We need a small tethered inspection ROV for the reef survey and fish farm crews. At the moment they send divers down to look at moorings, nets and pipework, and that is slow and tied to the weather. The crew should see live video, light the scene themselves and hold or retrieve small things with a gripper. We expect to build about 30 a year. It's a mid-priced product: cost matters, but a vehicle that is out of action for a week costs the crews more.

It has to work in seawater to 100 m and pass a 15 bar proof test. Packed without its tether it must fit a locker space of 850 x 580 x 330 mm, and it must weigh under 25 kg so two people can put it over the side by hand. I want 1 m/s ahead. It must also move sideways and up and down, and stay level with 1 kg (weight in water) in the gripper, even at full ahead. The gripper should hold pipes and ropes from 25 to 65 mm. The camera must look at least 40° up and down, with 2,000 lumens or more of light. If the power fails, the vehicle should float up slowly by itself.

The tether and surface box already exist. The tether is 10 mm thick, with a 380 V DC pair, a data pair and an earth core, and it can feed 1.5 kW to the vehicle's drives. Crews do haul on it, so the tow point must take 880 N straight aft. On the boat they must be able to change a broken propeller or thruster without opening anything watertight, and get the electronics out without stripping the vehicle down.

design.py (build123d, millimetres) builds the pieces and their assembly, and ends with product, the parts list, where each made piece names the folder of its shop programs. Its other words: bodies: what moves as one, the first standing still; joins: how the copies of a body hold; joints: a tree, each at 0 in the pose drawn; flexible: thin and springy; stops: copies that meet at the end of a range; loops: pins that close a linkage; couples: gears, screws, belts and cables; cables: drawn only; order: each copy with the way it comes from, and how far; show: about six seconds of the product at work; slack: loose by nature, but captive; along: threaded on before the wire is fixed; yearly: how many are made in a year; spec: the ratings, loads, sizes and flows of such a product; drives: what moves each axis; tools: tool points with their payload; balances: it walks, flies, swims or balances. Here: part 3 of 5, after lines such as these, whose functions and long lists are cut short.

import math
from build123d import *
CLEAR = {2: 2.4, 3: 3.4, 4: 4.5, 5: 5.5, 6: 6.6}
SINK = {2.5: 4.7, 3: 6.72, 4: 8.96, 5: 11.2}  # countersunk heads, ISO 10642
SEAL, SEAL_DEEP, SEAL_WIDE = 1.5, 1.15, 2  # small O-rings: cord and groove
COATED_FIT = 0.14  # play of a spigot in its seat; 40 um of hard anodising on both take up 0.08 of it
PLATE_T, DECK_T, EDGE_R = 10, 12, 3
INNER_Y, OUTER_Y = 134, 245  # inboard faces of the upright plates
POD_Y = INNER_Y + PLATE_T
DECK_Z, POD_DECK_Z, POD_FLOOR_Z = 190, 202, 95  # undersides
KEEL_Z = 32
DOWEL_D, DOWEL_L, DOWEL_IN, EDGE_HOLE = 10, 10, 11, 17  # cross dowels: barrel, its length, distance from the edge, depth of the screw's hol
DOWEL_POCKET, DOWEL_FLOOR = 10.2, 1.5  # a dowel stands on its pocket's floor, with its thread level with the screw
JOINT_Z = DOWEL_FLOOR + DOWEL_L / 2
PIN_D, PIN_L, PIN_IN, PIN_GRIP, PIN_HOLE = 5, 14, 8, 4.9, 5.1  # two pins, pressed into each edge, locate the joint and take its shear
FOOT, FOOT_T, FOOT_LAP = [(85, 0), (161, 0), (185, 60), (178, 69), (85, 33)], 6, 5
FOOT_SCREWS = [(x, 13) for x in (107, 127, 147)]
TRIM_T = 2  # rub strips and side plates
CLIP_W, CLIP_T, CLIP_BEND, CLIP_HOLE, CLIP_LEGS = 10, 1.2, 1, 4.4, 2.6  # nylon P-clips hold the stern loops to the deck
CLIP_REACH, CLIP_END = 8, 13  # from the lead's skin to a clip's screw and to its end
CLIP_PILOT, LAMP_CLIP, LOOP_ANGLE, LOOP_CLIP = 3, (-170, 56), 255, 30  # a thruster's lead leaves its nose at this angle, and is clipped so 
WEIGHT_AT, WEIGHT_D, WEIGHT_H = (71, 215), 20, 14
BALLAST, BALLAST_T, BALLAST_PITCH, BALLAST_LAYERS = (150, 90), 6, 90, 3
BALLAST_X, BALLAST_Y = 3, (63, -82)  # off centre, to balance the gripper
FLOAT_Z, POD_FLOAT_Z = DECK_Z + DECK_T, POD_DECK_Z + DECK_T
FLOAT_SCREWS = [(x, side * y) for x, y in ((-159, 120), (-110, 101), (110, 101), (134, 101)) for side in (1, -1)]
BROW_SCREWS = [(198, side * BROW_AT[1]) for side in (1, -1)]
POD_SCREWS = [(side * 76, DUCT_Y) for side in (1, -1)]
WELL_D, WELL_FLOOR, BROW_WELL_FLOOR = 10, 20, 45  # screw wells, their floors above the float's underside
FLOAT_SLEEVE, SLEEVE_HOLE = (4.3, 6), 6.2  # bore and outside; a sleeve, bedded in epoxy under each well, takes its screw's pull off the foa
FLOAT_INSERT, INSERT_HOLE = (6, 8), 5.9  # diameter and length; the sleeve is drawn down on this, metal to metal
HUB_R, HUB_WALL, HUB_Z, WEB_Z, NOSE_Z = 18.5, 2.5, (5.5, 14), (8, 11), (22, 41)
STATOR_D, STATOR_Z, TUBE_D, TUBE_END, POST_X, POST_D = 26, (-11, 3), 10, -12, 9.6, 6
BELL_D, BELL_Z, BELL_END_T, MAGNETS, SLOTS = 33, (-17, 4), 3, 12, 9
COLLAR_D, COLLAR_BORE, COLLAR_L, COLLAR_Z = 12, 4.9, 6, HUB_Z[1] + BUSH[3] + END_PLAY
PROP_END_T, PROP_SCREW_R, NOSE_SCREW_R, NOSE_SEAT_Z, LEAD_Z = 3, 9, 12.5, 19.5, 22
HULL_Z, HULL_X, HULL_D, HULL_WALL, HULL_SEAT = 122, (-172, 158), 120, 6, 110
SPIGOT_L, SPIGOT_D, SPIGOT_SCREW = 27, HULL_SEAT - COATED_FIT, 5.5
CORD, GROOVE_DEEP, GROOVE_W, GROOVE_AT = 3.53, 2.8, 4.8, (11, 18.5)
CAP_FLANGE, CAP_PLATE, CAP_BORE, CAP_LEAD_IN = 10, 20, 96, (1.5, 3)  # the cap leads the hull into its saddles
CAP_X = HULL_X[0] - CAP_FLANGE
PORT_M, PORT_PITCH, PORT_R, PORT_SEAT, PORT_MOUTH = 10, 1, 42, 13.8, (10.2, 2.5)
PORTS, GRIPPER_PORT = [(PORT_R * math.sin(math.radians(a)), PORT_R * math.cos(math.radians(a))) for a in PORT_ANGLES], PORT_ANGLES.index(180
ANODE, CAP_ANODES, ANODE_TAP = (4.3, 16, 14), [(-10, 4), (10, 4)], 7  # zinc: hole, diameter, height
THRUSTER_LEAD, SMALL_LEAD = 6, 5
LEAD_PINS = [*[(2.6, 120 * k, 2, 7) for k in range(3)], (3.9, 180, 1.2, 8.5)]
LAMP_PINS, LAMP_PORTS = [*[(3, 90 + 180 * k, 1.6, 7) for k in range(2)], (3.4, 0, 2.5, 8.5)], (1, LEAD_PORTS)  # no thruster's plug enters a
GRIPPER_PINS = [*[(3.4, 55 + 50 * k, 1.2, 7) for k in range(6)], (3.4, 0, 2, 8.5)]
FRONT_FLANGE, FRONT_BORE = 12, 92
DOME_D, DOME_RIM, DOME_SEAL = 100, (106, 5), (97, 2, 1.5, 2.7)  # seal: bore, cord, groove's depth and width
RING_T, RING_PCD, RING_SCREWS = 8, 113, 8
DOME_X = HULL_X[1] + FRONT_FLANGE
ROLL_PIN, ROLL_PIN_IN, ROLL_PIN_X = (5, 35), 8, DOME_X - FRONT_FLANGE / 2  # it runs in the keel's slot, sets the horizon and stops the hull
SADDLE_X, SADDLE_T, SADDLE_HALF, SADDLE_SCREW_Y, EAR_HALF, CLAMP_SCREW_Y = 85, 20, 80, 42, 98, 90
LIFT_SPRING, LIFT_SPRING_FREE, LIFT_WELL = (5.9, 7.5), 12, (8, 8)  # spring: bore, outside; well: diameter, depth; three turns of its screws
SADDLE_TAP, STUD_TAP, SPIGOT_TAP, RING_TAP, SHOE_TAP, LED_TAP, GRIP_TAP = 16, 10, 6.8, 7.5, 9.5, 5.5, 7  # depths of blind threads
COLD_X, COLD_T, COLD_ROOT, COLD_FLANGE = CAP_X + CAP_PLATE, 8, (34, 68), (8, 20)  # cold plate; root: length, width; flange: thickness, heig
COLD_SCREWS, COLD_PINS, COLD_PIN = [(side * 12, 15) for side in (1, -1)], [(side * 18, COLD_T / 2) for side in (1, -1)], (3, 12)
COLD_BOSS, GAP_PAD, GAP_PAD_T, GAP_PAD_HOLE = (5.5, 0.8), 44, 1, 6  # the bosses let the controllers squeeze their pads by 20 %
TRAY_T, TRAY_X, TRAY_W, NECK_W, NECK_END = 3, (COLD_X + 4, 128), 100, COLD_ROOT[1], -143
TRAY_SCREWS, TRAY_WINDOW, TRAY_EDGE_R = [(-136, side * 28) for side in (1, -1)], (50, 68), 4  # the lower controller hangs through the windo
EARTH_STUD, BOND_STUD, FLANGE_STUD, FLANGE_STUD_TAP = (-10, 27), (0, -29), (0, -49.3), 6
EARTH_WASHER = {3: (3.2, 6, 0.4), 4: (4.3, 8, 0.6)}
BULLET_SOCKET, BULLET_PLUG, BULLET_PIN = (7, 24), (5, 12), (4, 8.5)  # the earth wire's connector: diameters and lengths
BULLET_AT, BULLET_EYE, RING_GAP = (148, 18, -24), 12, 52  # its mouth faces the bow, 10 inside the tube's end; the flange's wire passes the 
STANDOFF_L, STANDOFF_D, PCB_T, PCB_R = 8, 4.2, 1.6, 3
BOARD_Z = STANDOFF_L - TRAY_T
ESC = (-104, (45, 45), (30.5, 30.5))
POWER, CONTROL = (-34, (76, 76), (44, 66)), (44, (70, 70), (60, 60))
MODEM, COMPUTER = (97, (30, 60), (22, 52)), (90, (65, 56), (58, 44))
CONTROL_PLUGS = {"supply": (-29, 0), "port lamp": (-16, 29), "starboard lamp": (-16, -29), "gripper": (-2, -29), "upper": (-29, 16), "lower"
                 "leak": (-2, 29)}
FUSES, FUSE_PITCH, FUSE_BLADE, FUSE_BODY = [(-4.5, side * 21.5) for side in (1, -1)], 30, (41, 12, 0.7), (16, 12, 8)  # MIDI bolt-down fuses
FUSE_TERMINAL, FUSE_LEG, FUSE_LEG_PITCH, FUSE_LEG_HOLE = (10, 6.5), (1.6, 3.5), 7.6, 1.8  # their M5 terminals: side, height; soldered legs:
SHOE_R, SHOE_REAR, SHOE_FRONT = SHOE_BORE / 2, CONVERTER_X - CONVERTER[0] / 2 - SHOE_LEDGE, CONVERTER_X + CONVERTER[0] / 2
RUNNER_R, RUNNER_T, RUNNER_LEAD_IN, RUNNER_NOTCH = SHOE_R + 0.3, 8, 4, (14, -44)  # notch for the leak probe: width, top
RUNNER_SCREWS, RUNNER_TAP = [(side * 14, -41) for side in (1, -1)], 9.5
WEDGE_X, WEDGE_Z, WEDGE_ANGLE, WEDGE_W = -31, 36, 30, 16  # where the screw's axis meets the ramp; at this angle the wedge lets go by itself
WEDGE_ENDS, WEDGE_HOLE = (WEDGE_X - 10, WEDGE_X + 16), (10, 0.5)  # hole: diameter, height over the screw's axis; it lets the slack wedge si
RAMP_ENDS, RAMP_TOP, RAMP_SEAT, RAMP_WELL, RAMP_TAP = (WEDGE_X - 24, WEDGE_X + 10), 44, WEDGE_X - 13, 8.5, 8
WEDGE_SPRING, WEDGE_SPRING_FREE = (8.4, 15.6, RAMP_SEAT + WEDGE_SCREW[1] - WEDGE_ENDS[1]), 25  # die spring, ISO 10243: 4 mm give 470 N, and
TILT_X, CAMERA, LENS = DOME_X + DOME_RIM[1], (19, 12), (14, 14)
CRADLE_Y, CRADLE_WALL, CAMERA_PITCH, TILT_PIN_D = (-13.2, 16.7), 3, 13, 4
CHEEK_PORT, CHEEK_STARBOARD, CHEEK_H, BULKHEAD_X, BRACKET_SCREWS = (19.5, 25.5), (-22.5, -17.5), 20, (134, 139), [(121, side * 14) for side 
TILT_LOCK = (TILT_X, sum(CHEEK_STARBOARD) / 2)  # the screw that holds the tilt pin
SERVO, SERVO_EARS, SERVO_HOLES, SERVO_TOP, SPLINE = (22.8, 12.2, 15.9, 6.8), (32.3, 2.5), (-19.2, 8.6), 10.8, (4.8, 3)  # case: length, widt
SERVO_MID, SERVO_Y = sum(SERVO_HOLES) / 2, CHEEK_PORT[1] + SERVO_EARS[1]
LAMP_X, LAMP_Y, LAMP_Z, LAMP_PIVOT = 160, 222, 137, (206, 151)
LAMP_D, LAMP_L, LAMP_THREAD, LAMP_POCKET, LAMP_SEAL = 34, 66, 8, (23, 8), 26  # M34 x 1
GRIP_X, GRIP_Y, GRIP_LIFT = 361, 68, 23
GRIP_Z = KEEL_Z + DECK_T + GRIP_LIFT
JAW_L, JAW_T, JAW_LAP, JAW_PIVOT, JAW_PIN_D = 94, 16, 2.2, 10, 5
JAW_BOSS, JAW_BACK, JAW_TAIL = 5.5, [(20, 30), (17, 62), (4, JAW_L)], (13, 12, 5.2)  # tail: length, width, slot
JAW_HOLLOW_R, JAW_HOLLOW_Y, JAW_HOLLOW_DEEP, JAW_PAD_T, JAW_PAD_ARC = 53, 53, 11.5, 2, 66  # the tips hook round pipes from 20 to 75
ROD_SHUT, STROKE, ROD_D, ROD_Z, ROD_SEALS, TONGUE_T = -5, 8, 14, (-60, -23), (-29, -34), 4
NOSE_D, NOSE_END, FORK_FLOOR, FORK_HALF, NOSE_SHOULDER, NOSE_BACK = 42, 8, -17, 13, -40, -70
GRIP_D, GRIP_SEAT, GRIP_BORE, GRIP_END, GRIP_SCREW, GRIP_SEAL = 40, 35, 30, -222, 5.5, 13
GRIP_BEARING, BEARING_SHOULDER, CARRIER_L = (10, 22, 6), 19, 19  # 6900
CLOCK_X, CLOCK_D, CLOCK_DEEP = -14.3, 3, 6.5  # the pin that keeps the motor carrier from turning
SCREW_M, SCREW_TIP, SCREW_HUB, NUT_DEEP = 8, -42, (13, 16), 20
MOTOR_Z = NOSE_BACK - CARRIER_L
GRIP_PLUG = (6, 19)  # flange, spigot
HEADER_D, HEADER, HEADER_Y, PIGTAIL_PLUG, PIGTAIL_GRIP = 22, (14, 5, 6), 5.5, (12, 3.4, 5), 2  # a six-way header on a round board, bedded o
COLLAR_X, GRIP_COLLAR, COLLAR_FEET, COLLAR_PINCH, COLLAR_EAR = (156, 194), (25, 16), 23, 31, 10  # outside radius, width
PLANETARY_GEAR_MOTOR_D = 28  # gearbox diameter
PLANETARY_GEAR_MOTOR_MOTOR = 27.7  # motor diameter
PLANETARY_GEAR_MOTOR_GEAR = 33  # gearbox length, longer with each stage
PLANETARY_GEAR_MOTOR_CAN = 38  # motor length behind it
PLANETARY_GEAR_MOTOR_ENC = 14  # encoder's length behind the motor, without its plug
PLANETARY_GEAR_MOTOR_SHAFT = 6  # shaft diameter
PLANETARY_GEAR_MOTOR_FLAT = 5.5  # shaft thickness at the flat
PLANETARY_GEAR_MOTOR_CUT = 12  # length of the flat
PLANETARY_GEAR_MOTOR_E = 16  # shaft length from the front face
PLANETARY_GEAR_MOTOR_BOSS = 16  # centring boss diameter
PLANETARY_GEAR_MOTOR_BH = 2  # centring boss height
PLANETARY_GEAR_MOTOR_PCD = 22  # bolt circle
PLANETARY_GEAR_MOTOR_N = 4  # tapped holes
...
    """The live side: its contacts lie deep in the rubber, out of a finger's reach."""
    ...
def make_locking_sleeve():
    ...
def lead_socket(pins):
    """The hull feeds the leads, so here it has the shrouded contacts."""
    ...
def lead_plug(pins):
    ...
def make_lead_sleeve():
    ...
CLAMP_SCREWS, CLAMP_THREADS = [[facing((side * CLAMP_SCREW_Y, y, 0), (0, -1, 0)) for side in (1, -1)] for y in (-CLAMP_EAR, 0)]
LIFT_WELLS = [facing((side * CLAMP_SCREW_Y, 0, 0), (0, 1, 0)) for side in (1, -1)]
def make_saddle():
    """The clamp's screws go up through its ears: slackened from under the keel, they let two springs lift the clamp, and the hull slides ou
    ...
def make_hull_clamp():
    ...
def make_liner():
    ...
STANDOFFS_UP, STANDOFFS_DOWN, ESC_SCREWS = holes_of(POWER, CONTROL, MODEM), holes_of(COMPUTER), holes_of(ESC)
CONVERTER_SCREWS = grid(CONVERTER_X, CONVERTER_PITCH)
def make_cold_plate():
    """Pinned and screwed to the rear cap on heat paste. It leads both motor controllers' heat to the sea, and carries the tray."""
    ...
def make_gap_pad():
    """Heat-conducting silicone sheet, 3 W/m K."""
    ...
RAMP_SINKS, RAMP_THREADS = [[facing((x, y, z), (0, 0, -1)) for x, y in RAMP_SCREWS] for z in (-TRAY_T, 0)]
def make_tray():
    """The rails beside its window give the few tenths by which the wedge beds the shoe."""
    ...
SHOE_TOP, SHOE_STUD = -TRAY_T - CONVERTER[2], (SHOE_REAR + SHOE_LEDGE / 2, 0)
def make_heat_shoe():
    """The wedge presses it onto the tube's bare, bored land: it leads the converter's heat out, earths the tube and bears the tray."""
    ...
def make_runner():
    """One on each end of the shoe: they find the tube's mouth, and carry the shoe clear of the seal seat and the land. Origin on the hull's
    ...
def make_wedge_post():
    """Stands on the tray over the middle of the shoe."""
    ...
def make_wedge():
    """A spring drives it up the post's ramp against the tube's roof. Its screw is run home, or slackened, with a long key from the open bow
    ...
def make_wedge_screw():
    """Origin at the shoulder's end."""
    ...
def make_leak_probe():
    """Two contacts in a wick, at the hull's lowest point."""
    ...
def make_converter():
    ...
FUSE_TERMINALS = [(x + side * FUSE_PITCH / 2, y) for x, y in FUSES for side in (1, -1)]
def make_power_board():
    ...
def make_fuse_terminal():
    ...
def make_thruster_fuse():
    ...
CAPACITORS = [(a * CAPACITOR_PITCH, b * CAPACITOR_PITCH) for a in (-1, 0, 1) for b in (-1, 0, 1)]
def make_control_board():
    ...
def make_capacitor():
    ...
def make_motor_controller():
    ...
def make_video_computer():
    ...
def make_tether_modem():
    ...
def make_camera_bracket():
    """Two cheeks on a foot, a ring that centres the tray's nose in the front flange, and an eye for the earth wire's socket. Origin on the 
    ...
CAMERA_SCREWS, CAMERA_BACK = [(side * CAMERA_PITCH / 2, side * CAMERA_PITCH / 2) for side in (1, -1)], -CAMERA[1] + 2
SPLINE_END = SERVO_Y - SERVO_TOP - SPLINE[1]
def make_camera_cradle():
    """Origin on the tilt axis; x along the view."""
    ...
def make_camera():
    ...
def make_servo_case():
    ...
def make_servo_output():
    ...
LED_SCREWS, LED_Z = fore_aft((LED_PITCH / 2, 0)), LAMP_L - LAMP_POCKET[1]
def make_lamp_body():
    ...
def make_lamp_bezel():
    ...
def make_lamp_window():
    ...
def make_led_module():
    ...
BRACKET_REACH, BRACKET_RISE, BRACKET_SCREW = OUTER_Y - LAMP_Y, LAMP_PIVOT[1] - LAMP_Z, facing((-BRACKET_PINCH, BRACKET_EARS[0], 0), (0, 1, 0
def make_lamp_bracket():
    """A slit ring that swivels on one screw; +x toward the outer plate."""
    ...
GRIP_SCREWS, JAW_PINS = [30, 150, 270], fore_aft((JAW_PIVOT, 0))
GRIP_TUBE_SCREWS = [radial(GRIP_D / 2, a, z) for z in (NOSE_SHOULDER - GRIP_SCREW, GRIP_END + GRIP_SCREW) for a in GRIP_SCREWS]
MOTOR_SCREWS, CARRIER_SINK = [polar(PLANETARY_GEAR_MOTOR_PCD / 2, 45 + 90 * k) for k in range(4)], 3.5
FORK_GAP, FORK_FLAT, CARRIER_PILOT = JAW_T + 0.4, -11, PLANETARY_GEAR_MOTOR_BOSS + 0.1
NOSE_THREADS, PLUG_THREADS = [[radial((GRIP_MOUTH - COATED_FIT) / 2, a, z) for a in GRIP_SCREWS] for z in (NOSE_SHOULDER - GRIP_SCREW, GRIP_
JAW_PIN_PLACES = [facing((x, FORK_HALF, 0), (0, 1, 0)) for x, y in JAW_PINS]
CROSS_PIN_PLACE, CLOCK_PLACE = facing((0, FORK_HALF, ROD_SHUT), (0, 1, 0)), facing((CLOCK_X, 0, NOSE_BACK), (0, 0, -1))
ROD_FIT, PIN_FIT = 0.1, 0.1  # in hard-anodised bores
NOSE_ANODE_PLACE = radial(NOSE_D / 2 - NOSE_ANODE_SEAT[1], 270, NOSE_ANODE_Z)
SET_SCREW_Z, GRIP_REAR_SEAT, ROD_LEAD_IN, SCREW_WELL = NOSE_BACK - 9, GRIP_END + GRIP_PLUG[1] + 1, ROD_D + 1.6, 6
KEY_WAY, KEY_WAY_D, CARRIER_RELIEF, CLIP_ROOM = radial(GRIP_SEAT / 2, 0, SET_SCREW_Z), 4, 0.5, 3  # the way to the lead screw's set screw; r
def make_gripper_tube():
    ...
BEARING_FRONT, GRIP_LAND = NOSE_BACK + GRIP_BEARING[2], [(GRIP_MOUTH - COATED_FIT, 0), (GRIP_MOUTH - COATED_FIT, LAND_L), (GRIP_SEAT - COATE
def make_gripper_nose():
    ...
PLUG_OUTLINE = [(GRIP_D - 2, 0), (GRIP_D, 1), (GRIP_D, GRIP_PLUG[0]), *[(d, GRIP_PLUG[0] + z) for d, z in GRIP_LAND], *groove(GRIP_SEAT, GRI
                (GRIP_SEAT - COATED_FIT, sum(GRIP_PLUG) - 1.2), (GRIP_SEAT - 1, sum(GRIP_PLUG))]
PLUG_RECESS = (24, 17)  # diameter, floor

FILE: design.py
def make_gripper_plug():
    with BuildPart() as p:
        revolve(turned([(0, 0), *PLUG_OUTLINE, (PLUG_RECESS[0], sum(GRIP_PLUG)), PLUG_RECESS, (0, PLUG_RECESS[1])]))
        with Locations(Rot(X=180)):
            port(PLUG_RECESS[1])
        with Locations(*PLUG_THREADS):
            tapped(3, GRIP_TAP)
    return p.part


def make_motor_header():
    """The potted lead's six cores are soldered to it from behind."""
    with BuildPart() as p:
        Cylinder(HEADER_D / 2, PCB_T, align=BASE)
        with Locations((0, HEADER_Y, PCB_T + HEADER[2])):
            Box(*HEADER, align=HANG)
            Box(*PIGTAIL_PLUG, align=HANG, mode=Mode.SUBTRACT)
    return p.part


def make_pigtail_plug():
    with BuildPart() as p:
        Box(*PIGTAIL_PLUG, align=HANG)
        Box(*HEADER[:2], PIGTAIL_GRIP, align=BASE)
    return p.part


def make_motor_carrier():
    """Holds the gear motor, and shuts the bearing's outer ring in the nose."""
    d = GRIP_SEAT - COATED_FIT
    with BuildPart() as p:
        revolve(turned([(CARRIER_PILOT, MOTOR_Z), (d - 0.6, MOTOR_Z), (d, MOTOR_Z + 0.3), (d, NOSE_BACK - 0.3), (d - 0.6, NOSE_BACK), (ROD_D, NOSE_BACK), (ROD_D, MOTOR_Z + 2.5), (CARRIER_PILOT, MOTOR_Z + 2.5)]))
        with Locations((0, 0, NOSE_BACK)):
            bore(BEARING_SHOULDER, CARRIER_RELIEF)
        with Locations(KEY_WAY):
            bore(KEY_WAY_D, GRIP_SEAT / 2)
        with on(NOSE_BACK, MOTOR_SCREWS):
            bore(SCREW_WELL, CARRIER_SINK)
            bore(CLEAR[3], CARRIER_L)
        with on(NOSE_BACK, [(CLOCK_X, 0)]):
            bore(CLOCK_D + 0.1, CLOCK_DEEP)
    return p.part


HUB_END, SCREW_SEAT = NOSE_BACK - SCREW_HUB[1], BEARING_FRONT + CIRCLIP_SLOT + CIRCLIP_EDGE
JOURNAL_D = GRIP_BEARING[0] + 0.01  # m5
SCREW_OUTLINE = [(SCREW_HUB[0] - 0.6, HUB_END), (SCREW_HUB[0], HUB_END + 0.3), (SCREW_HUB[0], NOSE_BACK), (JOURNAL_D, NOSE_BACK), *groove(JOURNAL_D, BEARING_FRONT + CIRCLIP_SLOT / 2, (JOURNAL_D - CIRCLIP_GROOVE) / 2, CIRCLIP_SLOT),
                 (JOURNAL_D, SCREW_SEAT - 0.3), (GRIP_BEARING[0] - 0.6, SCREW_SEAT), (6.2, SCREW_SEAT), (6.2, SCREW_SEAT + 3), (SCREW_M, SCREW_SEAT + 3), (SCREW_M, SCREW_TIP - 0.9), (SCREW_M - 1.8, SCREW_TIP)]
HUB_BORE = 14  # depth


def make_lead_screw():
    """Its hub bears on the bearing when the jaws shut, and a circlip when they open; the motor takes no thrust."""
    with BuildPart() as p:
        revolve(turned([(PLANETARY_GEAR_MOTOR_SHAFT, HUB_END), *SCREW_OUTLINE, (0, SCREW_TIP), (0, HUB_END + HUB_BORE), (PLANETARY_GEAR_MOTOR_SHAFT, HUB_END + HUB_BORE)]))
        with Locations(radial(SCREW_HUB[0] / 2, 0, SET_SCREW_Z)):
            bore(3, SCREW_HUB[0] / 2)
    return p.part


TONGUE_D = 8.4
ROD_OUTLINE = [(ROD_D - 1, ROD_Z[0]), (ROD_D - ROD_FIT, ROD_Z[0] + 1.2), (ROD_D - ROD_FIT, ROD_Z[1] - 0.5), (ROD_D - 1, ROD_Z[1]), (TONGUE_D, ROD_Z[1]), (TONGUE_D, ROD_SHUT + 4), (TONGUE_D - 2, ROD_SHUT + 5)]
TONGUE_ROOT = ROD_SHUT - 9


def make_push_rod():
    with BuildPart() as p:
        revolve(turned([(0, ROD_Z[0]), *ROD_OUTLINE, (0, ROD_OUTLINE[-1][1])]))
        with Locations(facing((0, 0, ROD_Z[0]), (0, 0, -1))):
            tapped(SCREW_M, NUT_DEEP)
        with Locations(*[(0, side * (TONGUE_T / 2 + 5), TONGUE_ROOT) for side in (1, -1)]):
            Box(ROD_D, 10, 20, align=BASE, mode=Mode.SUBTRACT)
        with Locations(facing((0, TONGUE_T / 2, ROD_SHUT), (0, 1, 0))):
            bore(JAW_PIN_D, TONGUE_T)
    return p.part


TAIL_ANGLE = math.degrees(math.atan2(ROD_SHUT, -JAW_PIVOT))
JAW_OPEN = math.degrees(math.atan2(-ROD_SHUT, JAW_PIVOT) + math.atan2(ROD_SHUT + STROKE, JAW_PIVOT))

JAW_HOLLOW_AT = (JAW_HOLLOW_DEEP - JAW_HOLLOW_R, JAW_HOLLOW_Y)


def make_jaw():
    """y along the jaw. Its hollow draws round work to the middle; its forked tail is thinned to pass the rod's tongue and the other jaw's tail."""
    length, width, slot = JAW_TAIL
    with BuildSketch() as blade:
        with BuildLine():
            back = Spline((JAW_PIVOT + JAW_BOSS, 0), *JAW_BACK)
            heel = CenterArc((JAW_PIVOT, 0), JAW_BOSS, 180, 180)
            Polyline(back @ 1, (0, JAW_L), (0, 18), heel @ 0)
        make_face()
        with Locations(JAW_HOLLOW_AT):
            Circle(JAW_HOLLOW_R, mode=Mode.SUBTRACT)
    with BuildSketch() as tailed:
        add(blade.sketch)
        with Locations(Location((JAW_PIVOT, 0), TAIL_ANGLE)):
            Polygon((0, -JAW_BOSS), (length, -width / 2), (length, width / 2), (0, JAW_BOSS), align=None)
            with Locations((JAW_PIVOT - 0.3 + length / 2, 0)):
                SlotCenterToCenter(length, slot, mode=Mode.SUBTRACT)
    with BuildPart() as p:
        extrude(blade.sketch, JAW_T / 2, both=True)
        extrude(Pos(Z=JAW_LAP) * tailed.sketch, JAW_T / 2 - JAW_LAP, dir=(0, 0, 1))
        with on(JAW_T / 2, [(JAW_PIVOT, 0)]):
            bore(JAW_PIN_D, JAW_T)
    return p.part


def make_jaw_pad():
    with BuildPart() as p:
        with BuildSketch():
            with BuildLine():
                CenterArc((0, 0), JAW_HOLLOW_R - JAW_PAD_T / 2, -JAW_PAD_ARC / 2, JAW_PAD_ARC)
            trace(line_width=JAW_PAD_T)
        extrude(amount=JAW_T / 2, both=True)
    return p.part


JAW_PIN_OUTLINE = [(JAW_PIN_D - 0.8, -2 * FORK_HALF - 2.5), (JAW_PIN_D - PIN_FIT, -2 * FORK_HALF - 2.1), *groove(JAW_PIN_D, -2 * FORK_HALF - 0.5, 0.5, 0.8, PIN_FIT), (JAW_PIN_D - PIN_FIT, 0), (8, 0), (8, 1.4), (6.8, 2)]


def make_jaw_pin():
    """Of bright-drawn bar. Two are the jaws' pivots, and the third is the rod's cross pin."""
    with BuildPart() as p:
        revolve(turned([(0, JAW_PIN_OUTLINE[0][1]), *JAW_PIN_OUTLINE, (0, JAW_PIN_OUTLINE[-1][1])]))
    return p.part


COLLAR_SLIT, COLLAR_FOOT_TAP, COLLAR_PINCH_TAP = 4, 14.5, COLLAR_EAR + 17
COLLAR_THREADS, COLLAR_SCREW = [facing((side * COLLAR_FEET, -GRIP_LIFT, 0), (0, -1, 0)) for side in (1, -1)], facing((COLLAR_PINCH, COLLAR_EAR, 0), (0, 1, 0))


def make_gripper_collar():
    radius, width = GRIP_COLLAR
    with BuildPart() as p:
        with BuildSketch() as s:
            Polygon((-COLLAR_FEET - 6, -GRIP_LIFT), (COLLAR_PINCH + 6, -GRIP_LIFT), (COLLAR_PINCH + 6, COLLAR_EAR), (0, COLLAR_EAR), (-COLLAR_FEET - 6, -4), align=None)
            Circle(radius)
            split(bisect_by=Plane.XZ.offset(GRIP_LIFT), keep=Keep.BOTTOM)
            fillet([v for v in s.vertices() if abs(math.hypot(v.X, v.Y) - radius) < 0.01 and v.Y > -5 and abs(v.Y) > 0.01], 3.2)
            Circle(GRIP_D / 2, mode=Mode.SUBTRACT)
            Rectangle(2 * COLLAR_PINCH, COLLAR_SLIT, align=(Align.MIN, Align.CENTER), mode=Mode.SUBTRACT)
        extrude(amount=width / 2, both=True)
        with Locations(*COLLAR_THREADS):
            tapped(5, COLLAR_FOOT_TAP)
        with Locations(COLLAR_SCREW):
            bore(CLEAR[4], COLLAR_EAR)
            tapped(4, COLLAR_PINCH_TAP)
    return p.part


def make_planetary_gear_motor_gearbox():
    with BuildPart() as box:
        with Locations((0, 0, -PLANETARY_GEAR_MOTOR_GEAR / 2)):
            Cylinder(PLANETARY_GEAR_MOTOR_D / 2, PLANETARY_GEAR_MOTOR_GEAR)
        chamfer(box.edges(), 0.4)
        with BuildSketch(Plane.XY.offset(-PLANETARY_GEAR_MOTOR_DEEP - 1), Plane.XY.offset(2 - PLANETARY_GEAR_MOTOR_GEAR)):
            Circle(PLANETARY_GEAR_MOTOR_D / 2)
            Circle(PLANETARY_GEAR_MOTOR_D / 2 - 0.4, mode=Mode.SUBTRACT)
        extrude(amount=0.5, mode=Mode.SUBTRACT)  # joints of front cover, ring gear and motor flange
        with Locations((0, 0, PLANETARY_GEAR_MOTOR_BH / 2)):
            Cylinder(PLANETARY_GEAR_MOTOR_BOSS / 2, PLANETARY_GEAR_MOTOR_BH)
        with PolarLocations(PLANETARY_GEAR_MOTOR_PCD / 2, PLANETARY_GEAR_MOTOR_N, 45):
            Cylinder(PLANETARY_GEAR_MOTOR_MS / 2, 2 * PLANETARY_GEAR_MOTOR_DEEP, mode=Mode.SUBTRACT)
        Cylinder(PLANETARY_GEAR_MOTOR_SHAFT / 2 + 0.1, 2 * PLANETARY_GEAR_MOTOR_DEEP, mode=Mode.SUBTRACT)
    return box.part


def make_planetary_gear_motor_motor():
    end = -PLANETARY_GEAR_MOTOR_GEAR - PLANETARY_GEAR_MOTOR_CAN
    with BuildPart() as motor:
        with Locations((0, 0, end + PLANETARY_GEAR_MOTOR_CAN / 2)):
            Cylinder(PLANETARY_GEAR_MOTOR_MOTOR / 2, PLANETARY_GEAR_MOTOR_CAN)
        fillet(motor.edges().group_by(Axis.Z)[0], PLANETARY_GEAR_MOTOR_MOTOR * 0.03)
        with Locations((0, 0, end + PLANETARY_GEAR_MOTOR_CAN * 0.45)):
            Cylinder(PLANETARY_GEAR_MOTOR_MOTOR / 2 + 0.08, PLANETARY_GEAR_MOTOR_CAN * 0.6)  # flux ring rolled round the can
        with Locations((0, 0, end - PLANETARY_GEAR_MOTOR_ENC / 2)):
            Cylinder(PLANETARY_GEAR_MOTOR_MOTOR * 0.45, PLANETARY_GEAR_MOTOR_ENC)  # encoder under its cap
        with Locations((0, -PLANETARY_GEAR_MOTOR_MOTOR * 0.2, end - PLANETARY_GEAR_MOTOR_ENC - 2)):
            Box(15, 5, 5)  # six-way plug
        with Locations((0, -PLANETARY_GEAR_MOTOR_MOTOR * 0.2, end - PLANETARY_GEAR_MOTOR_ENC - 3)):
            Box(13, 3.6, 4, mode=Mode.SUBTRACT)
    return motor.part


def make_planetary_gear_motor_shaft():
    with BuildPart() as shaft:
        with Locations((0, 0, (PLANETARY_GEAR_MOTOR_E - PLANETARY_GEAR_MOTOR_DEEP) / 2)):
            Cylinder(PLANETARY_GEAR_MOTOR_SHAFT / 2, PLANETARY_GEAR_MOTOR_E + PLANETARY_GEAR_MOTOR_DEEP)
        chamfer(shaft.edges().group_by(Axis.Z)[-1], 0.4)
        with Locations((PLANETARY_GEAR_MOTOR_FLAT, 0, PLANETARY_GEAR_MOTOR_E - PLANETARY_GEAR_MOTOR_CUT / 2)):
            Box(PLANETARY_GEAR_MOTOR_SHAFT, PLANETARY_GEAR_MOTOR_SHAFT, PLANETARY_GEAR_MOTOR_CUT, mode=Mode.SUBTRACT)  # the flat
    return shaft.part


# ================================================================ bought small parts
def ring(inside, outside, height):
    with BuildPart() as p:
        revolve(turned([(inside, 0), (outside, 0), (outside, height), (inside, height)]))
    return p.part


def insert(m, length):
    with BuildPart() as p:
        Cylinder((m + 1) / 2, length, align=HANG)
        bore(m, length)
    return p.part


def o_ring(inside, cord):
    with BuildPart() as p:
        Torus((inside + cord) / 2, cord / 2)
    return p.part


def dowel_pin(d, length):
    with BuildPart() as p:
        revolve(turned([(0, 0), (d - 0.4, 0), (d, 0.5), (d, length - 0.5), (d - 0.4, length), (0, length)]))
    return p.part


def screw(standard, m, length):
    """Origin under the head (on top of a countersunk or set screw), shank toward -z."""
    tip, key = [(0, -length), (0.76 * m, -length), (m, 0.12 * m - length)], 0.6 * m
    if standard == "ISO4762":
        d = {2: 3.8, 3: 5.5, 4: 7, 5: 8.5, 6: 10}[m]
        head, key = [(m, 0), (d, 0), (d, 0.9 * m), (0.9 * d, m)], 0.8 * m
    elif standard == "ISO7380":
        head = [(m, 0), (1.9 * m, 0), (1.9 * m, 0.08 * m), (1.72 * m, 0.22 * m), (0.8 * m, 0.55 * m)]
    elif standard == "ISO10642":
        head = [(m, (m - SINK[m]) / 2), (SINK[m], 0)]
    elif standard == "ISO4026":
        head, key = [(m, 0)], 0.5 * m
    else:
        d = 1.87 * m if standard == "ISO7045" else 1.9 * m
        head = [(m, 0), (d, 0), (d, 0.4 * m), (0.6 * d, 0.8 * m)]
        tip = tip if standard == "ISO7045" else [(0, -length), (0.2 * m, -length), (m, 0.8 * m - length)]
    top = head[-1][1]
    with BuildPart() as p:
        revolve(turned([*tip, *head, (0, top)]))
        with BuildSketch(Plane.XY.offset(top)):
            RegularPolygon(key / 2, 6, major_radius=False)
        extrude(amount=-0.35 * m, mode=Mode.SUBTRACT)
    return p.part


def lock_nut(m):
    flats, body, height = {4: (7, 3.2, 5), 6: (10, 5.2, 7)}[m]
    with BuildPart() as p:
        with BuildSketch():
            RegularPolygon(flats / 2, 6, major_radius=False)
        extrude(amount=body)
        Cylinder(0.45 * flats, height, align=BASE)
        with Locations((0, 0, height)):
            bore(m, height)
    return p.part


def make_cross_dowel():
    with BuildPart() as p:
        Cylinder(DOWEL_D / 2, DOWEL_L, align=BASE)
        with Locations(facing((0, DOWEL_D, DOWEL_L / 2), (0, 1, 0))):
            bore(5, 2 * DOWEL_D)
        with Locations((0, 0, DOWEL_L)):
            Box(1.5, DOWEL_D, 1.5, align=HANG, mode=Mode.SUBTRACT)
    return p.part


def make_earth_socket():
    with BuildPart() as p:
        Cylinder(BULLET_SOCKET[0] / 2, BULLET_SOCKET[1], align=HANG)
        bore(BULLET_PIN[0], BULLET_PIN[1] + 1)
    return p.part


def make_earth_plug():
    with BuildPart() as p:
        Cylinder(BULLET_PLUG[0] / 2, BULLET_PLUG[1], align=BASE)
        Cylinder(BULLET_PIN[0] / 2, BULLET_PIN[1], align=HANG)
        chamfer(rim(p, -BULLET_PIN[1]), 1)
    return p.part

def p_clip(d):
    """For a lead of this diameter, which runs along y."""
    loop, bend, upper = (d + CLIP_T) / 2, CLIP_BEND + CLIP_T / 2, CLIP_LEGS - CLIP_T / 2
    axis, end = loop + CLIP_T / 2, d / 2 + CLIP_END
    fall = math.degrees(math.asin((axis - upper - bend) / (loop + bend)))
    knee = polar(loop + bend, fall)[0]
    with BuildPart() as p:
        with BuildLine(Plane.XZ) as band:
            Line((end, CLIP_T / 2), (0, CLIP_T / 2))
            CenterArc((0, axis), loop, -90, -270 - fall)
            CenterArc((knee, upper + bend), bend, 180 - fall, 90 + fall)
            Line((knee, upper), (end, upper))
        with BuildSketch(Plane((end, 0, CLIP_T / 2), (0, 1, 0), (-1, 0, 0))):
            Rectangle(CLIP_W, CLIP_T)
        sweep(path=band.line)
        with Locations((d / 2 + CLIP_REACH, 0, CLIP_LEGS)):
            bore(CLIP_HOLE, CLIP_LEGS)
    return p.part


def make_jaw_clip():
    with BuildPart() as p:
        with BuildSketch():
            Circle(4.5)
            Circle(2, mode=Mode.SUBTRACT)
            Polygon((1, 1.65), (1, -1.65), (5, -2.4), (5, 2.4), align=None, mode=Mode.SUBTRACT)
        extrude(amount=0.7)
    return p.part


def make_circlip():
    inner, across = CIRCLIP_GROOVE / 2, (CIRCLIP_GAP + CIRCLIP_WIDE) / 2
    with BuildPart() as p:
        with BuildSketch() as s:
            with Locations((0, 0.2 * CIRCLIP_B)):
                Circle(inner + 0.8 * CIRCLIP_B)
            with Locations(*fore_aft((across, -0.6 * inner))):
                Rectangle(CIRCLIP_WIDE, inner + CIRCLIP_LUG, align=(Align.CENTER, Align.MAX))
            Circle(inner + CIRCLIP_LUG, mode=Mode.INTERSECT)
            Circle(inner, mode=Mode.SUBTRACT)
            Rectangle(CIRCLIP_GAP, inner + 2 * CIRCLIP_LUG, align=(Align.CENTER, Align.MAX), mode=Mode.SUBTRACT)
            fillet(s.vertices(), 0.15 * CIRCLIP_B)
            with Locations(*fore_aft((across, -math.sqrt((inner + CIRCLIP_LUG - CIRCLIP_HOLE) ** 2 - across**2)))):
                Circle(CIRCLIP_HOLE / 2, mode=Mode.SUBTRACT)
        extrude(amount=CIRCLIP_T)
    return p.part


def ring_terminal(m):
    (hole, outside), t, (barrel, length) = TERMINAL_RING[m], TERMINAL_T, TERMINAL_BARREL
    with BuildPart() as p:
        with BuildSketch():
            Circle(outside / 2)
            Rectangle(TERMINAL_NECK[m] - 0.2, 0.85 * barrel, align=(Align.MIN, Align.CENTER))
            Circle(hole / 2, mode=Mode.SUBTRACT)
        extrude(amount=t)
        with BuildSketch(Plane.YZ.offset(TERMINAL_NECK[m] - 0.8)):
            with Locations((0, TERMINAL_AXIS)):
                Circle(barrel / 2)
                Circle(barrel / 2 - t, mode=Mode.SUBTRACT)
        extrude(amount=length)
    return p.part


def terminal_sleeve(m):
    with BuildPart() as p:
        with BuildSketch(Plane.YZ.offset(TERMINAL_NECK[m])):
            with Locations((0, TERMINAL_AXIS)):
                Circle(TERMINAL_SLEEVE[0] / 2)
                Circle(TERMINAL_BARREL[0] / 2 + 0.03, mode=Mode.SUBTRACT)
        extrude(amount=TERMINAL_SLEEVE[1])
    return p.part


def make_shackle():
    wire, width, length, eye = SHACKLE
    with BuildPart() as p:
        with BuildLine(Plane.XZ) as bow:
            leg, bend = length - width / 2, (width + wire) / 2
            Line((0, bend), (leg, bend))
            CenterArc((leg, 0), bend, 90, -180)
            Line((leg, -bend), (0, -bend))
        with BuildSketch(Plane(origin=(0, 0, bend), z_dir=(1, 0, 0))):
            Circle(wire / 2 - 0.1)
        sweep(path=bow.line)
        with Locations((0, 0, bend), (0, 0, -bend)):
            Cylinder(eye / 2, wire)
            Cylinder(wire / 2, wire, mode=Mode.SUBTRACT)
    return p.part


def make_shackle_pin():
    wire, width, length, eye = SHACKLE
    top = width / 2 + wire
    with BuildPart() as p:
        revolve(turned([(0, -top), (wire, -top), (wire, top), (10, top), (10, top + 2), (8, top + 3), (0, top + 3)]))
        with Locations((0, 0, top + 3)):
            Box(12, 1.4, 1.5, align=HANG, mode=Mode.SUBTRACT)
    return p.part


# ================================================================ where everything sits
FLIP, SIDES = Rot(X=180), [Rot(), Rot(Z=180)]  # port, starboard
THRUSTERS = UPRIGHT + LEVEL
RIGHT_HANDED, LEFT_HANDED = [0, 3, 4, 5], [1, 2, 6, 7]  # upright: opposite corners turn alike; level: the bow pair against the stern pair; so the torques cancel in heave, surge and sway


def along_x(x, y=0, z=HULL_Z, way=1):
    return Location(Plane((x, y, z), (0, way, 0), (way, 0, 0)))


def each(units, *places):
    return [unit * place for unit in units for place in places]


def spots(points, z, turn=Rot()):
    return [Pos(x, y, z) * turn for x, y in points]


OUTER = [Rot(Z=180) * side * Location(Plane.XZ.offset(OUTER_Y)) for side in SIDES]
INNER = [Location(Plane.XZ.offset(-POD_Y)), Location(Plane.XZ.offset(INNER_Y))]
LEGS = each(OUTER, Pos(), Pos(Z=2 * (PLATE_T - FOOT_LAP) + FOOT_T) * Rot(Y=180))
FOOT_FACE = PLATE_T - FOOT_LAP + FOOT_T
DECK, KEEL = Pos(Z=DECK_Z), Pos(Z=KEEL_Z)
POD_DECKS, POD_FLOORS = each(SIDES, Pos(Z=POD_DECK_Z)), each(SIDES, Pos(Z=POD_FLOOR_Z))
LEVEL_PLATES = [(DECK, DECK_JOINTS, DECK_PINS), (KEEL, KEEL_JOINTS, KEEL_PINS),
                *[plate for deck, floor in zip(POD_DECKS, POD_FLOORS) for plate in ((deck, POD_DECK_JOINTS, POD_DECK_PINS), (floor, POD_FLOOR_JOINTS, POD_FLOOR_PINS))]]
FRAME_PINS = [plate * hole for plate, _, pins in LEVEL_PLATES for hole in edge_holes(pins)]


def joint_screws(outer):
    return [plate * facing((x, y + way * PLATE_T, JOINT_Z), (0, way, 0)) for plate, joints, _ in LEVEL_PLATES for x, y, way in joints if (y == OUTER_Y) == outer]


HULL, CAP, FLANGE, DOME = Pos(Z=HULL_Z), along_x(CAP_X), along_x(DOME_X, way=-1), along_x(DOME_X)
CAP_PORTS = [CAP * Pos(x, y) * FLIP * Rot(Z=90 - math.degrees(math.atan2(y, x))) for x, y in ALL_PORTS]
LEAD_SOCKETS = [place for k, place in enumerate(CAP_PORTS[:len(PORTS)]) if k not in (0, GRIPPER_PORT, *LAMP_PORTS)]
LAMP_SOCKETS = [CAP_PORTS[k] for k in LAMP_PORTS]
EARTHS = each([CAP * Pos(*EARTH_STUD, CAP_PLATE), CAP * Pos(*BOND_STUD, CAP_PLATE), HULL * Pos(*SHOE_STUD, SHOE_TOP) * Rot(Z=90)], Pos(Z=EARTH_WASHER[4][2]))
FLANGE_EARTH = FLANGE * Pos(*FLANGE_STUD, FRONT_FLANGE + SPIGOT_L + EARTH_WASHER[3][2]) * Rot(Z=174)
BULLET = along_x(*BULLET_AT[:2], HULL_Z + BULLET_AT[2])
RUNNERS = [along_x(SHOE_FRONT), along_x(SHOE_REAR, way=-1)]
GAP_PADS = [HULL * Pos(ESC[0], 0, COLD_T), HULL * Pos(ESC[0], 0, 0) * FLIP]
CONTROLLERS = each(GAP_PADS, Pos(Z=COLD_BOSS[1]))  # upper, lower
SADDLES = [along_x(side * SADDLE_X) for side in (1, -1)]
TILT = Pos(TILT_X, 0, HULL_Z)
SERVO_AT = TILT * Pos(Y=SERVO_Y) * Rot(X=90)
LAMPS = [along_x(LAMP_X, side * LAMP_Y, LAMP_Z) for side in (1, -1)]
BRACKETS = [along_x(LAMP_PIVOT[0], side * LAMP_Y, LAMP_Z, side) for side in (1, -1)]
GRIPPER = along_x(GRIP_X, GRIP_Y, GRIP_Z)
GRIP_REAR = GRIPPER * Pos(Z=GRIP_END - GRIP_PLUG[0])
MOTOR_HEADER = GRIP_REAR * Pos(Z=PLUG_RECESS[1])
PIGTAIL = MOTOR_HEADER * Pos(0, HEADER_Y, PCB_T + HEADER[2])
COLLARS = [along_x(x, GRIP_Y, GRIP_Z) for x in COLLAR_X]
JAWS = each([GRIPPER], Rot(X=90), Rot(Z=180) * Rot(X=90))
PENETRATORS = each(LAMPS + [GRIP_REAR], FLIP)
ANODES = [*each([CAP], *spots(CAP_ANODES, 0, FLIP)), GRIPPER * NOSE_ANODE_PLACE]
SHACKLES = [Pos(x, y, DECK_Z + DECK_T - SHACKLE[1] / 2) * Rot(Z=180 + math.copysign(SHACKLE_ANGLE, y)) for x, y in EYES]


def above(layout):
    return HULL * Pos(layout[0], 0, BOARD_Z)


def below(layout):
    return HULL * Pos(layout[0], 0, -STANDOFF_L) * FLIP


BOARDS = [*[(above(b), b) for b in (POWER, CONTROL, MODEM)], (below(COMPUTER), COMPUTER), *[(place, ESC) for place in CONTROLLERS]]
FUSE_Z = PCB_T + FUSE_TERMINAL[1]
FLOAT_FEET, BROW_FEET = spots(FLOAT_SCREWS, FLOAT_Z) + each(SIDES, *spots(POD_SCREWS, POD_FLOAT_Z)), spots(BROW_SCREWS, FLOAT_Z)
FLOAT_WELLS, BROW_WELLS = each(FLOAT_FEET, Pos(Z=WELL_FLOOR)), each(BROW_FEET, Pos(Z=BROW_WELL_FLOOR))
BALLAST_LOW = KEEL_Z - BALLAST_LAYERS * BALLAST_T
WASHER_4, WASHER_6 = (4.3, 9, 0.8), (6.4, 12, 1.6)

if __name__ == "__main__":

    def copies(piece, places):
        return [place * piece for place in places]

    assembly = Compound(children=[
        DECK * make_deck(),  # Deck-1
        *copies(make_inner_plate(), INNER),  # Inner plate
        *copies(make_outer_plate(), OUTER),  # Outer plate
        *copies(make_pod_deck(), POD_DECKS),  # Pod deck
        *copies(make_pod_floor(), POD_FLOORS),  # Pod floor
        KEEL * make_keel_plate(),  # Keel plate-1
        *copies(make_cross_dowel(), [plate * Pos(x, y, DOWEL_FLOOR) for plate, joints, _ in LEVEL_PLATES for x, y in dowel_spots(joints)]),  # Cross dowel
        *copies(dowel_pin(PIN_D, PIN_L), each(FRAME_PINS, Pos(Z=-PIN_IN))),  # Frame pin
        *copies(screw("ISO7380", 5, 25), joint_screws(False)),  # Frame screw
        *copies(screw("ISO10642", 5, 25), joint_screws(True)),  # Side screw
        *copies(make_foot(), each(LEGS, Pos(Z=PLATE_T - FOOT_LAP))),  # Foot
        *copies(screw("ISO7380", 4, 20), each(OUTER, *spots(fore_aft(*FOOT_SCREWS), FOOT_FACE))),  # Foot screw
        *copies(lock_nut(4), each(OUTER, *spots(fore_aft(*FOOT_SCREWS), 0, FLIP))),  # Foot nut
        *copies(make_rub_strip(), each(OUTER, Pos(Z=PLATE_T), Pos(Z=PLATE_T + TRIM_T) * Rot(Y=180))),  # Rub strip
        *copies(make_side_plate(), each(OUTER, Pos(Z=PLATE_T))),  # Side plate
        *copies(screw("ISO7380", 3, 10), each(OUTER, *spots(OUTER_TAPPED, PLATE_T + TRIM_T))),  # Trim screw
        *copies(make_trim_weight(), each(POD_FLOORS, *spots(fore_aft(WEIGHT_AT), -WEIGHT_H))),  # Trim weight
        *copies(screw("ISO7380", 5, 25), each(POD_FLOORS, *spots(fore_aft(WEIGHT_AT), DECK_T))),  # Weight screw
        *copies(make_ballast_plate(), [Pos(BALLAST_X, y, KEEL_Z - (k + 1) * BALLAST_T) for k in range(BALLAST_LAYERS) for y in BALLAST_Y]),  # Ballast plate
        *copies(screw("ISO4762", 6, 40), spots(BALLAST_HOLES, BALLAST_LOW, FLIP)),  # Ballast bolt
        *copies(ring(*WASHER_6), spots(BALLAST_HOLES, KEEL_Z + DECK_T)),  # Ballast washer
        *copies(lock_nut(6), spots(BALLAST_HOLES, KEEL_Z + DECK_T + WASHER_6[2])),  # Ballast nut
        Pos() * make_centre_float(),  # Centre float-1
        *copies(make_pod_float(), SIDES),  # Pod float
        *copies(ring(4, *FLOAT_INSERT), each(FLOAT_FEET + BROW_FEET, FLIP)),  # Float insert
        *copies(ring(*FLOAT_SLEEVE, WELL_FLOOR), FLOAT_FEET),  # Float sleeve
        *copies(ring(*FLOAT_SLEEVE, BROW_WELL_FLOOR), BROW_FEET),  # Brow sleeve
        *copies(ring(*WASHER_4), FLOAT_WELLS + BROW_WELLS),  # Float washer
        *copies(screw("ISO4762", 4, 30), each(FLOAT_WELLS, Pos(Z=WASHER_4[2]))),  # Float screw
        *copies(screw("ISO4762", 4, 55), each(BROW_WELLS, Pos(Z=WASHER_4[2]))),  # Brow screw
        *copies(make_shackle(), SHACKLES),  # Shackle
        *copies(make_shackle_pin(), SHACKLES),  # Shackle pin
        *copies(p_clip(THRUSTER_LEAD), LOOP_CLIPS),  # Thruster lead clip
        *copies(p_clip(SMALL_LEAD), LAMP_CLIPS),  # Lamp lead clip
        *copies(screw("TAPPING", 3.9, 13), spots(CLIP_HOLES, DECK_Z - CLIP_LEGS, FLIP)),  # Clip screw

        *copies(make_nozzle(), THRUSTERS),  # Nozzle
        *copies(make_motor_base(), THRUSTERS),  # Motor base
        *copies(make_nose_cone(), THRUSTERS),  # Nose cone
        *copies(make_stator(), THRUSTERS),  # Stator
        *copies(make_rotor(), THRUSTERS),  # Rotor
        *copies(make_rotor_shaft(), THRUSTERS),  # Rotor shaft
        *copies(make_bush(), each(THRUSTERS, Pos(Z=HUB_Z[1]), Pos(Z=TUBE_END) * FLIP)),  # Bush
        *copies(make_shaft_collar(), each(THRUSTERS, Pos(Z=COLLAR_Z))),  # Shaft collar
        *copies(screw("ISO4026", 3, 4), each(THRUSTERS, radial(COLLAR_D / 2, 180, COLLAR_Z + COLLAR_L / 2)) + [GRIPPER * radial(SCREW_HUB[0] / 2, 0, SET_SCREW_Z)]),  # Set screw
        *copies(make_right_propeller(), [THRUSTERS[k] for k in RIGHT_HANDED]),  # Right propeller
        *copies(make_left_propeller(), [THRUSTERS[k] for k in LEFT_HANDED]),  # Left propeller
        *copies(screw("ISO7380", 3, 6), each(THRUSTERS, *spots(PROP_SCREWS, BELL_Z[0] - PROP_END_T, FLIP))),  # Propeller screw
        *copies(screw("TAPPING", 2.2, 13), each(THRUSTERS, *spots(NOSE_SCREWS, NOSE_SEAT_Z))),  # Nose screw
        *copies(screw("ISO10642", 2.5, 10), each(THRUSTERS, *ARM_SCREWS)),  # Arm screw
        *copies(insert(3, 4), each(THRUSTERS, *PAD_PLACES)),  # Pad insert
        *copies(screw("ISO7380", 3, 14), each(each(UPRIGHT, *PAD_PLACES), Pos(Z=PLATE_T))),  # Pad screw
        *copies(screw("ISO10642", 3, 16), each(each(LEVEL, *PAD_PLACES), Pos(Z=DECK_T))),  # Deck pad screw

        along_x(HULL_X[0]) * make_hull_tube(),  # Hull tube-1
        CAP * make_rear_cap(),  # Rear cap-1
        FLANGE * make_front_flange(),  # Front flange-1
        *copies(o_ring(104, CORD), [end * Pos(Z=flange + at + GROOVE_W / 2) for end, flange in ((CAP, CAP_FLANGE), (FLANGE, FRONT_FLANGE)) for at in GROOVE_AT]),  # Hull seal
        *copies(screw("ISO10642", 3, 10), each([along_x(HULL_X[0])], *TUBE_SCREWS)),  # Hull screw
        DOME * make_dome(),  # Dome-1
        DOME * Pos(Z=-DOME_SEAL[2] / 2) * o_ring(*DOME_SEAL[:2]),  # Dome seal-1
        DOME * make_dome_ring(),  # Dome ring-1
        *copies(screw("ISO4762", 3, 14), each([DOME], *spots(RING_HOLES, RING_T))),  # Ring screw
        *copies(make_penetrator(), PENETRATORS),  # Penetrator
        *copies(potting(SMALL_LEAD), PENETRATORS),  # Small lead potting
        *copies(o_ring(PORT_M, SEAL), each(CAP_PORTS + PENETRATORS, Pos(Z=-SEAL_DEEP / 2))),  # Port seal
        CAP_PORTS[-2] * make_vent_plug(),  # Vent plug-1
        CAP_PORTS[-1] * make_depth_sensor(),  # Depth sensor-1
        CAP_PORTS[0] * make_tether_socket(),  # Tether socket-1
        CAP_PORTS[0] * make_tether_plug(),  # Tether plug-1
        CAP_PORTS[0] * make_locking_sleeve(),  # Locking sleeve-1
        *copies(lead_socket(LEAD_PINS), LEAD_SOCKETS),  # Lead socket
        *copies(lead_plug(LEAD_PINS), LEAD_SOCKETS),  # Lead plug
        *copies(lead_socket(LAMP_PINS), LAMP_SOCKETS),  # Two-way socket
        *copies(lead_plug(LAMP_PINS), LAMP_SOCKETS),  # Two-way plug
        CAP_PORTS[GRIPPER_PORT] * lead_socket(GRIPPER_PINS),  # Six-way socket-1
        CAP_PORTS[GRIPPER_PORT] * lead_plug(GRIPPER_PINS),  # Six-way plug-1
        *copies(make_lead_sleeve(), CAP_PORTS[1:len(PORTS)]),  # Lead sleeve
        *copies(ring(*ANODE), ANODES),  # Anode
        *copies(screw("ISO4762", 4, 20), each(ANODES, Pos(Z=ANODE[2]))),  # Anode screw
        FLANGE * ROLL_PIN_PLACE * Pos(Z=-ROLL_PIN_IN) * dowel_pin(*ROLL_PIN),  # Roll pin-1
        *copies(screw("ISO7380", 6, 25), spots(KEEPER, KEEL_Z - WASHER_6[2], FLIP)),  # Keeper bolt
        *copies(ring(*WASHER_6), spots(KEEPER, KEEL_Z, FLIP) + spots(KEEPER, KEEL_Z + DECK_T)),  # Keeper washer
        *copies(lock_nut(6), spots(KEEPER, KEEL_Z + DECK_T + WASHER_6[2])),  # Keeper nut
        *copies(make_saddle(), SADDLES),  # Saddle
        *copies(make_hull_clamp(), SADDLES),  # Hull clamp
        *copies(make_liner(), SADDLES),  # Liner
        *copies(ring(*LIFT_SPRING, LIFT_WELL[1]), each(each(SADDLES, *LIFT_WELLS), FLIP)),  # Clamp spring
        *copies(screw("ISO4762", 5, 30), each(SADDLES, *CLAMP_SCREWS)),  # Clamp screw
        *copies(screw("ISO7380", 5, 25), spots(SADDLE_HOLES, KEEL_Z, FLIP)),  # Saddle screw

        HULL * make_cold_plate(),  # Cold plate-1
        *copies(dowel_pin(*COLD_PIN), each([CAP], *spots(COLD_PINS, CAP_PLATE - COLD_PIN[1] / 2))),  # Cold plate pin
        *copies(screw("ISO4762", 4, 16), each([CAP], *spots(COLD_SCREWS, CAP_PLATE + COLD_FLANGE[0]))),  # Cold plate screw
        *copies(make_gap_pad(), GAP_PADS),  # Gap pad
        HULL * make_tray(),  # Tray-1
        *copies(screw("ISO4762", 4, 10), spots(TRAY_SCREWS, HULL_Z - TRAY_T, FLIP)),  # Tray screw
        *copies(ring(*EARTH_WASHER[4]), each(EARTHS, FLIP)),  # Earth washer
        *copies(ring_terminal(4), EARTHS),  # Earth terminal
        *copies(terminal_sleeve(4), EARTHS),  # Terminal sleeve
        *copies(screw("ISO4762", 4, 10), each(EARTHS, Pos(Z=TERMINAL_T))),  # Earth screw
        FLANGE_EARTH * FLIP * ring(*EARTH_WASHER[3]),  # Flange earth washer-1
        FLANGE_EARTH * ring_terminal(3),  # Flange earth terminal-1
        FLANGE_EARTH * terminal_sleeve(3),  # Flange terminal sleeve-1
        FLANGE_EARTH * Pos(Z=TERMINAL_T) * screw("ISO4762", 3, 6),  # Flange earth screw-1
        BULLET * make_earth_socket(),  # Earth socket-1
        BULLET * make_earth_plug(),  # Earth plug-1
        *copies(ring(3, STANDOFF_D, STANDOFF_L), spots(STANDOFFS_UP, HULL_Z - TRAY_T) + spots(STANDOFFS_DOWN, HULL_Z, FLIP)),  # Standoff
        HULL * make_converter(),  # Converter-1
        HULL * make_heat_shoe(),  # Heat shoe-1
        *copies(make_runner(), RUNNERS),  # Runner
        *copies(screw("ISO10642", 3, 16), each(RUNNERS, *spots(RUNNER_SCREWS, RUNNER_T))),  # Runner screw
        HULL * make_wedge_post(),  # Wedge post-1
        *copies(screw("ISO10642", 3, 10), each([HULL], *RAMP_SINKS)),  # Post screw
        HULL * make_wedge(),  # Wedge-1
        along_x(WEDGE_ENDS[1], 0, HULL_Z + WEDGE_Z) * ring(*WEDGE_SPRING),  # Wedge spring-1
        along_x(RAMP_SEAT, 0, HULL_Z + WEDGE_Z) * make_wedge_screw(),  # Wedge screw-1
        HULL * make_leak_probe(),  # Leak probe-1
        *copies(screw("ISO4762", 3, 40), spots(CONVERTER_SCREWS, HULL_Z)),  # Converter screw
        *copies(make_motor_controller(), CONTROLLERS),  # Motor controller
        above(POWER) * make_power_board(),  # Power board-1
        *copies(make_fuse_terminal(), each([above(POWER)], *spots(FUSE_TERMINALS, PCB_T))),  # Fuse terminal
        *copies(make_thruster_fuse(), each([above(POWER)], *spots(FUSES, FUSE_Z))),  # Thruster fuse
        *copies(screw("ISO7380", 5, 6), each([above(POWER)], *spots(FUSE_TERMINALS, FUSE_Z + FUSE_BLADE[2]))),  # Fuse screw
        above(CONTROL) * make_control_board(),  # Control board-1
        *copies(make_capacitor(), each([above(CONTROL)], *spots(CAPACITORS, PCB_T))),  # Capacitor
        above(MODEM) * make_tether_modem(),  # Tether modem-1
        below(COMPUTER) * make_video_computer(),  # Video computer-1
        *copies(screw("ISO7045", 3, 6), [place * hole for place, layout in BOARDS for hole in spots(grid(0, layout[2]), PCB_T)]),  # Board screw
        HULL * make_camera_bracket(),  # Camera bracket-1
        *copies(screw("TAPPING", 2.9, 9.5), spots(BRACKET_SCREWS, HULL_Z - TRAY_T, FLIP)),  # Bracket screw
        SERVO_AT * make_servo_case(),  # Servo case-1
        SERVO_AT * make_servo_output(),  # Servo output-1
        *copies(screw("TAPPING", 2.2, 8), each([SERVO_AT], *spots([(x, 0) for x in SERVO_HOLES], 0, FLIP))),  # Servo screw
        TILT * make_camera_cradle(),  # Camera cradle-1
        TILT * make_camera(),  # Camera-1
        *copies(screw("ISO4762", 2, 6), [TILT * facing((0, SPLINE_END - 2, 0), (0, -1, 0))] + [TILT * facing((CAMERA_BACK - CRADLE_WALL, y, z), (-1, 0, 0)) for y, z in CAMERA_SCREWS]),  # Camera screw
        TILT * facing((0, CHEEK_STARBOARD[0], 0), (0, 1, 0)) * dowel_pin(TILT_PIN_D, 12),  # Tilt pin-1
        Pos(*TILT_LOCK, HULL_Z + TILT_PIN_D / 2 + 9.5) * screw("TAPPING", 2.2, 9.5),  # Tilt pin screw-1

        *copies(make_lamp_body(), LAMPS),  # Lamp body
        *copies(make_led_module(), each(LAMPS, Pos(Z=LED_Z))),  # LED module
        *copies(screw("ISO4762", 2, 6), each(LAMPS, *spots(LED_SCREWS, LED_Z + PCB_T))),  # LED screw
        *copies(o_ring(LAMP_SEAL, SEAL), each(LAMPS, Pos(Z=LAMP_L - SEAL_DEEP / 2))),  # Lamp seal
        *copies(make_lamp_window(), each(LAMPS, Pos(Z=LAMP_L))),  # Lamp window
        *copies(make_lamp_bezel(), LAMPS),  # Lamp bezel
        *copies(make_lamp_bracket(), BRACKETS),  # Lamp bracket
        *copies(insert(4, 6), each(BRACKETS, facing((BRACKET_REACH, BRACKET_RISE, 0), (1, 0, 0)))),  # Lamp insert
        *copies(screw("ISO10642", 4, 16), each(BRACKETS, facing((BRACKET_REACH + PLATE_T, BRACKET_RISE, 0), (1, 0, 0)))),  # Lamp screw
        *copies(screw("TAPPING", 2.9, 16), each(BRACKETS, BRACKET_SCREW)),  # Lamp pinch screw

        GRIPPER * make_gripper_tube(),  # Gripper tube-1
        GRIPPER * make_gripper_nose(),  # Gripper nose-1
        GRIP_REAR * make_gripper_plug(),  # Gripper plug-1
        MOTOR_HEADER * make_motor_header(),  # Motor header-1
        PIGTAIL * make_pigtail_plug(),  # Pigtail plug-1
        *copies(o_ring(32.5, SEAL), [GRIPPER * Pos(Z=z) for z in (NOSE_SHOULDER - GRIP_SEAL, GRIP_END + GRIP_SEAL)]),  # Gripper seal
        *copies(screw("ISO10642", 3, 8), each([GRIPPER], *GRIP_TUBE_SCREWS)),  # Gripper screw
        GRIPPER * make_motor_carrier(),  # Motor carrier-1
        GRIPPER * Pos(Z=MOTOR_Z) * make_planetary_gear_motor_gearbox(),  # Gearbox-1
        GRIPPER * Pos(Z=MOTOR_Z) * make_planetary_gear_motor_motor(),  # Gear motor-1
        GRIPPER * Pos(Z=MOTOR_Z) * make_planetary_gear_motor_shaft(),  # Gear motor shaft-1
        *copies(screw("ISO4762", 3, 20), each([GRIPPER], *spots(MOTOR_SCREWS, NOSE_BACK - CARRIER_SINK))),  # Motor screw
        GRIPPER * CLOCK_PLACE * Pos(Z=-6) * dowel_pin(CLOCK_D, 12),  # Clock pin-1
        GRIPPER * make_lead_screw(),  # Lead screw-1

        GRIPPER * Pos(Z=NOSE_BACK) * ring(GRIP_BEARING[0], 13.8, GRIP_BEARING[2]),  # Bearing inner ring-1
        GRIPPER * Pos(Z=NOSE_BACK) * ring(13.9, *GRIP_BEARING[1:]),  # Bearing outer ring-1
        GRIPPER * Pos(Z=BEARING_FRONT) * make_circlip(),  # Circlip-1
        GRIPPER * make_push_rod(),  # Push rod-1
        *copies(o_ring(13.5, SEAL), [GRIPPER * Pos(Z=z) for z in ROD_SEALS]),  # Rod seal
        *copies(make_jaw(), JAWS),  # Jaw
        *copies(make_jaw_pad(), each(JAWS, Pos(*JAW_HOLLOW_AT))),  # Jaw pad
        *copies(make_jaw_pin(), each([GRIPPER], *JAW_PIN_PLACES, CROSS_PIN_PLACE)),  # Jaw pin
        *copies(make_jaw_clip(), [GRIPPER * Pos(x, -FORK_HALF - 0.85, z) * Rot(X=-90) * Rot(Z=90) for x, z in [*JAW_PINS, (0, ROD_SHUT)]]),  # Jaw clip
        *copies(make_gripper_collar(), COLLARS),  # Gripper collar
        *copies(screw("ISO7380", 5, 25), spots(COLLAR_HOLES, KEEL_Z, FLIP)),  # Collar screw
        *copies(screw("ISO4762", 4, 25), each(COLLARS, COLLAR_SCREW)),  # Collar pinch screw
    ])


# ================================================================ cables
BEND = 3.25  # bend radius, in diameters
LANE_Z, LANES = DECK_Z - 4, {"upright": 42, "level": 49, "lamp": LAMP_CLIP[1]}  # the leads run side by side under the deck
LOW_LANES = {"stern": (68, 86), "level": (69, 73.5), "bow": (60, 74)}  # and aft beside the hull, below the stern jets
# The two loops in the stern notch keep 50 from a shackle's pin, whose bow reaches 42, and come down inboard of the jet's core
LOOP_Y, LOOP_Z, LOOP_RISE, LOOP_TIES = 35, 194, (-214, -236), (-243, -258)  # their upper run: where they lie side by side, rise from under the deck, and are tied together
LOOP_APEX, LOOP_KNEE, BOOT_L = {1: (-279, 13), 2: (-291, 14)}, -232, 28  # by port: x of the turn, y at its foot; the boots go so far past the knee behind the plugs
BOARD_TOP = BOARD_Z + PCB_T


def at(place, *point):
    return tuple((place * Pos(*point)).position)


def inside(x, y, height):
    return (x, y, HULL_Z + height)


def plug(name, height=None):
    x, y = CONTROL_PLUGS[name]
    return inside(CONTROL[0] + x, y, BOARD_TOP + 5 if height is None else height)


def ess(a, b):
    """The two corners of an S between two runs along x."""
    run = b[0] - a[0]
    t = math.dist(a, b) ** 2 / (4 * run)
    return [(a[0] + t, *a[1:]), (b[0] - t, *b[1:])]
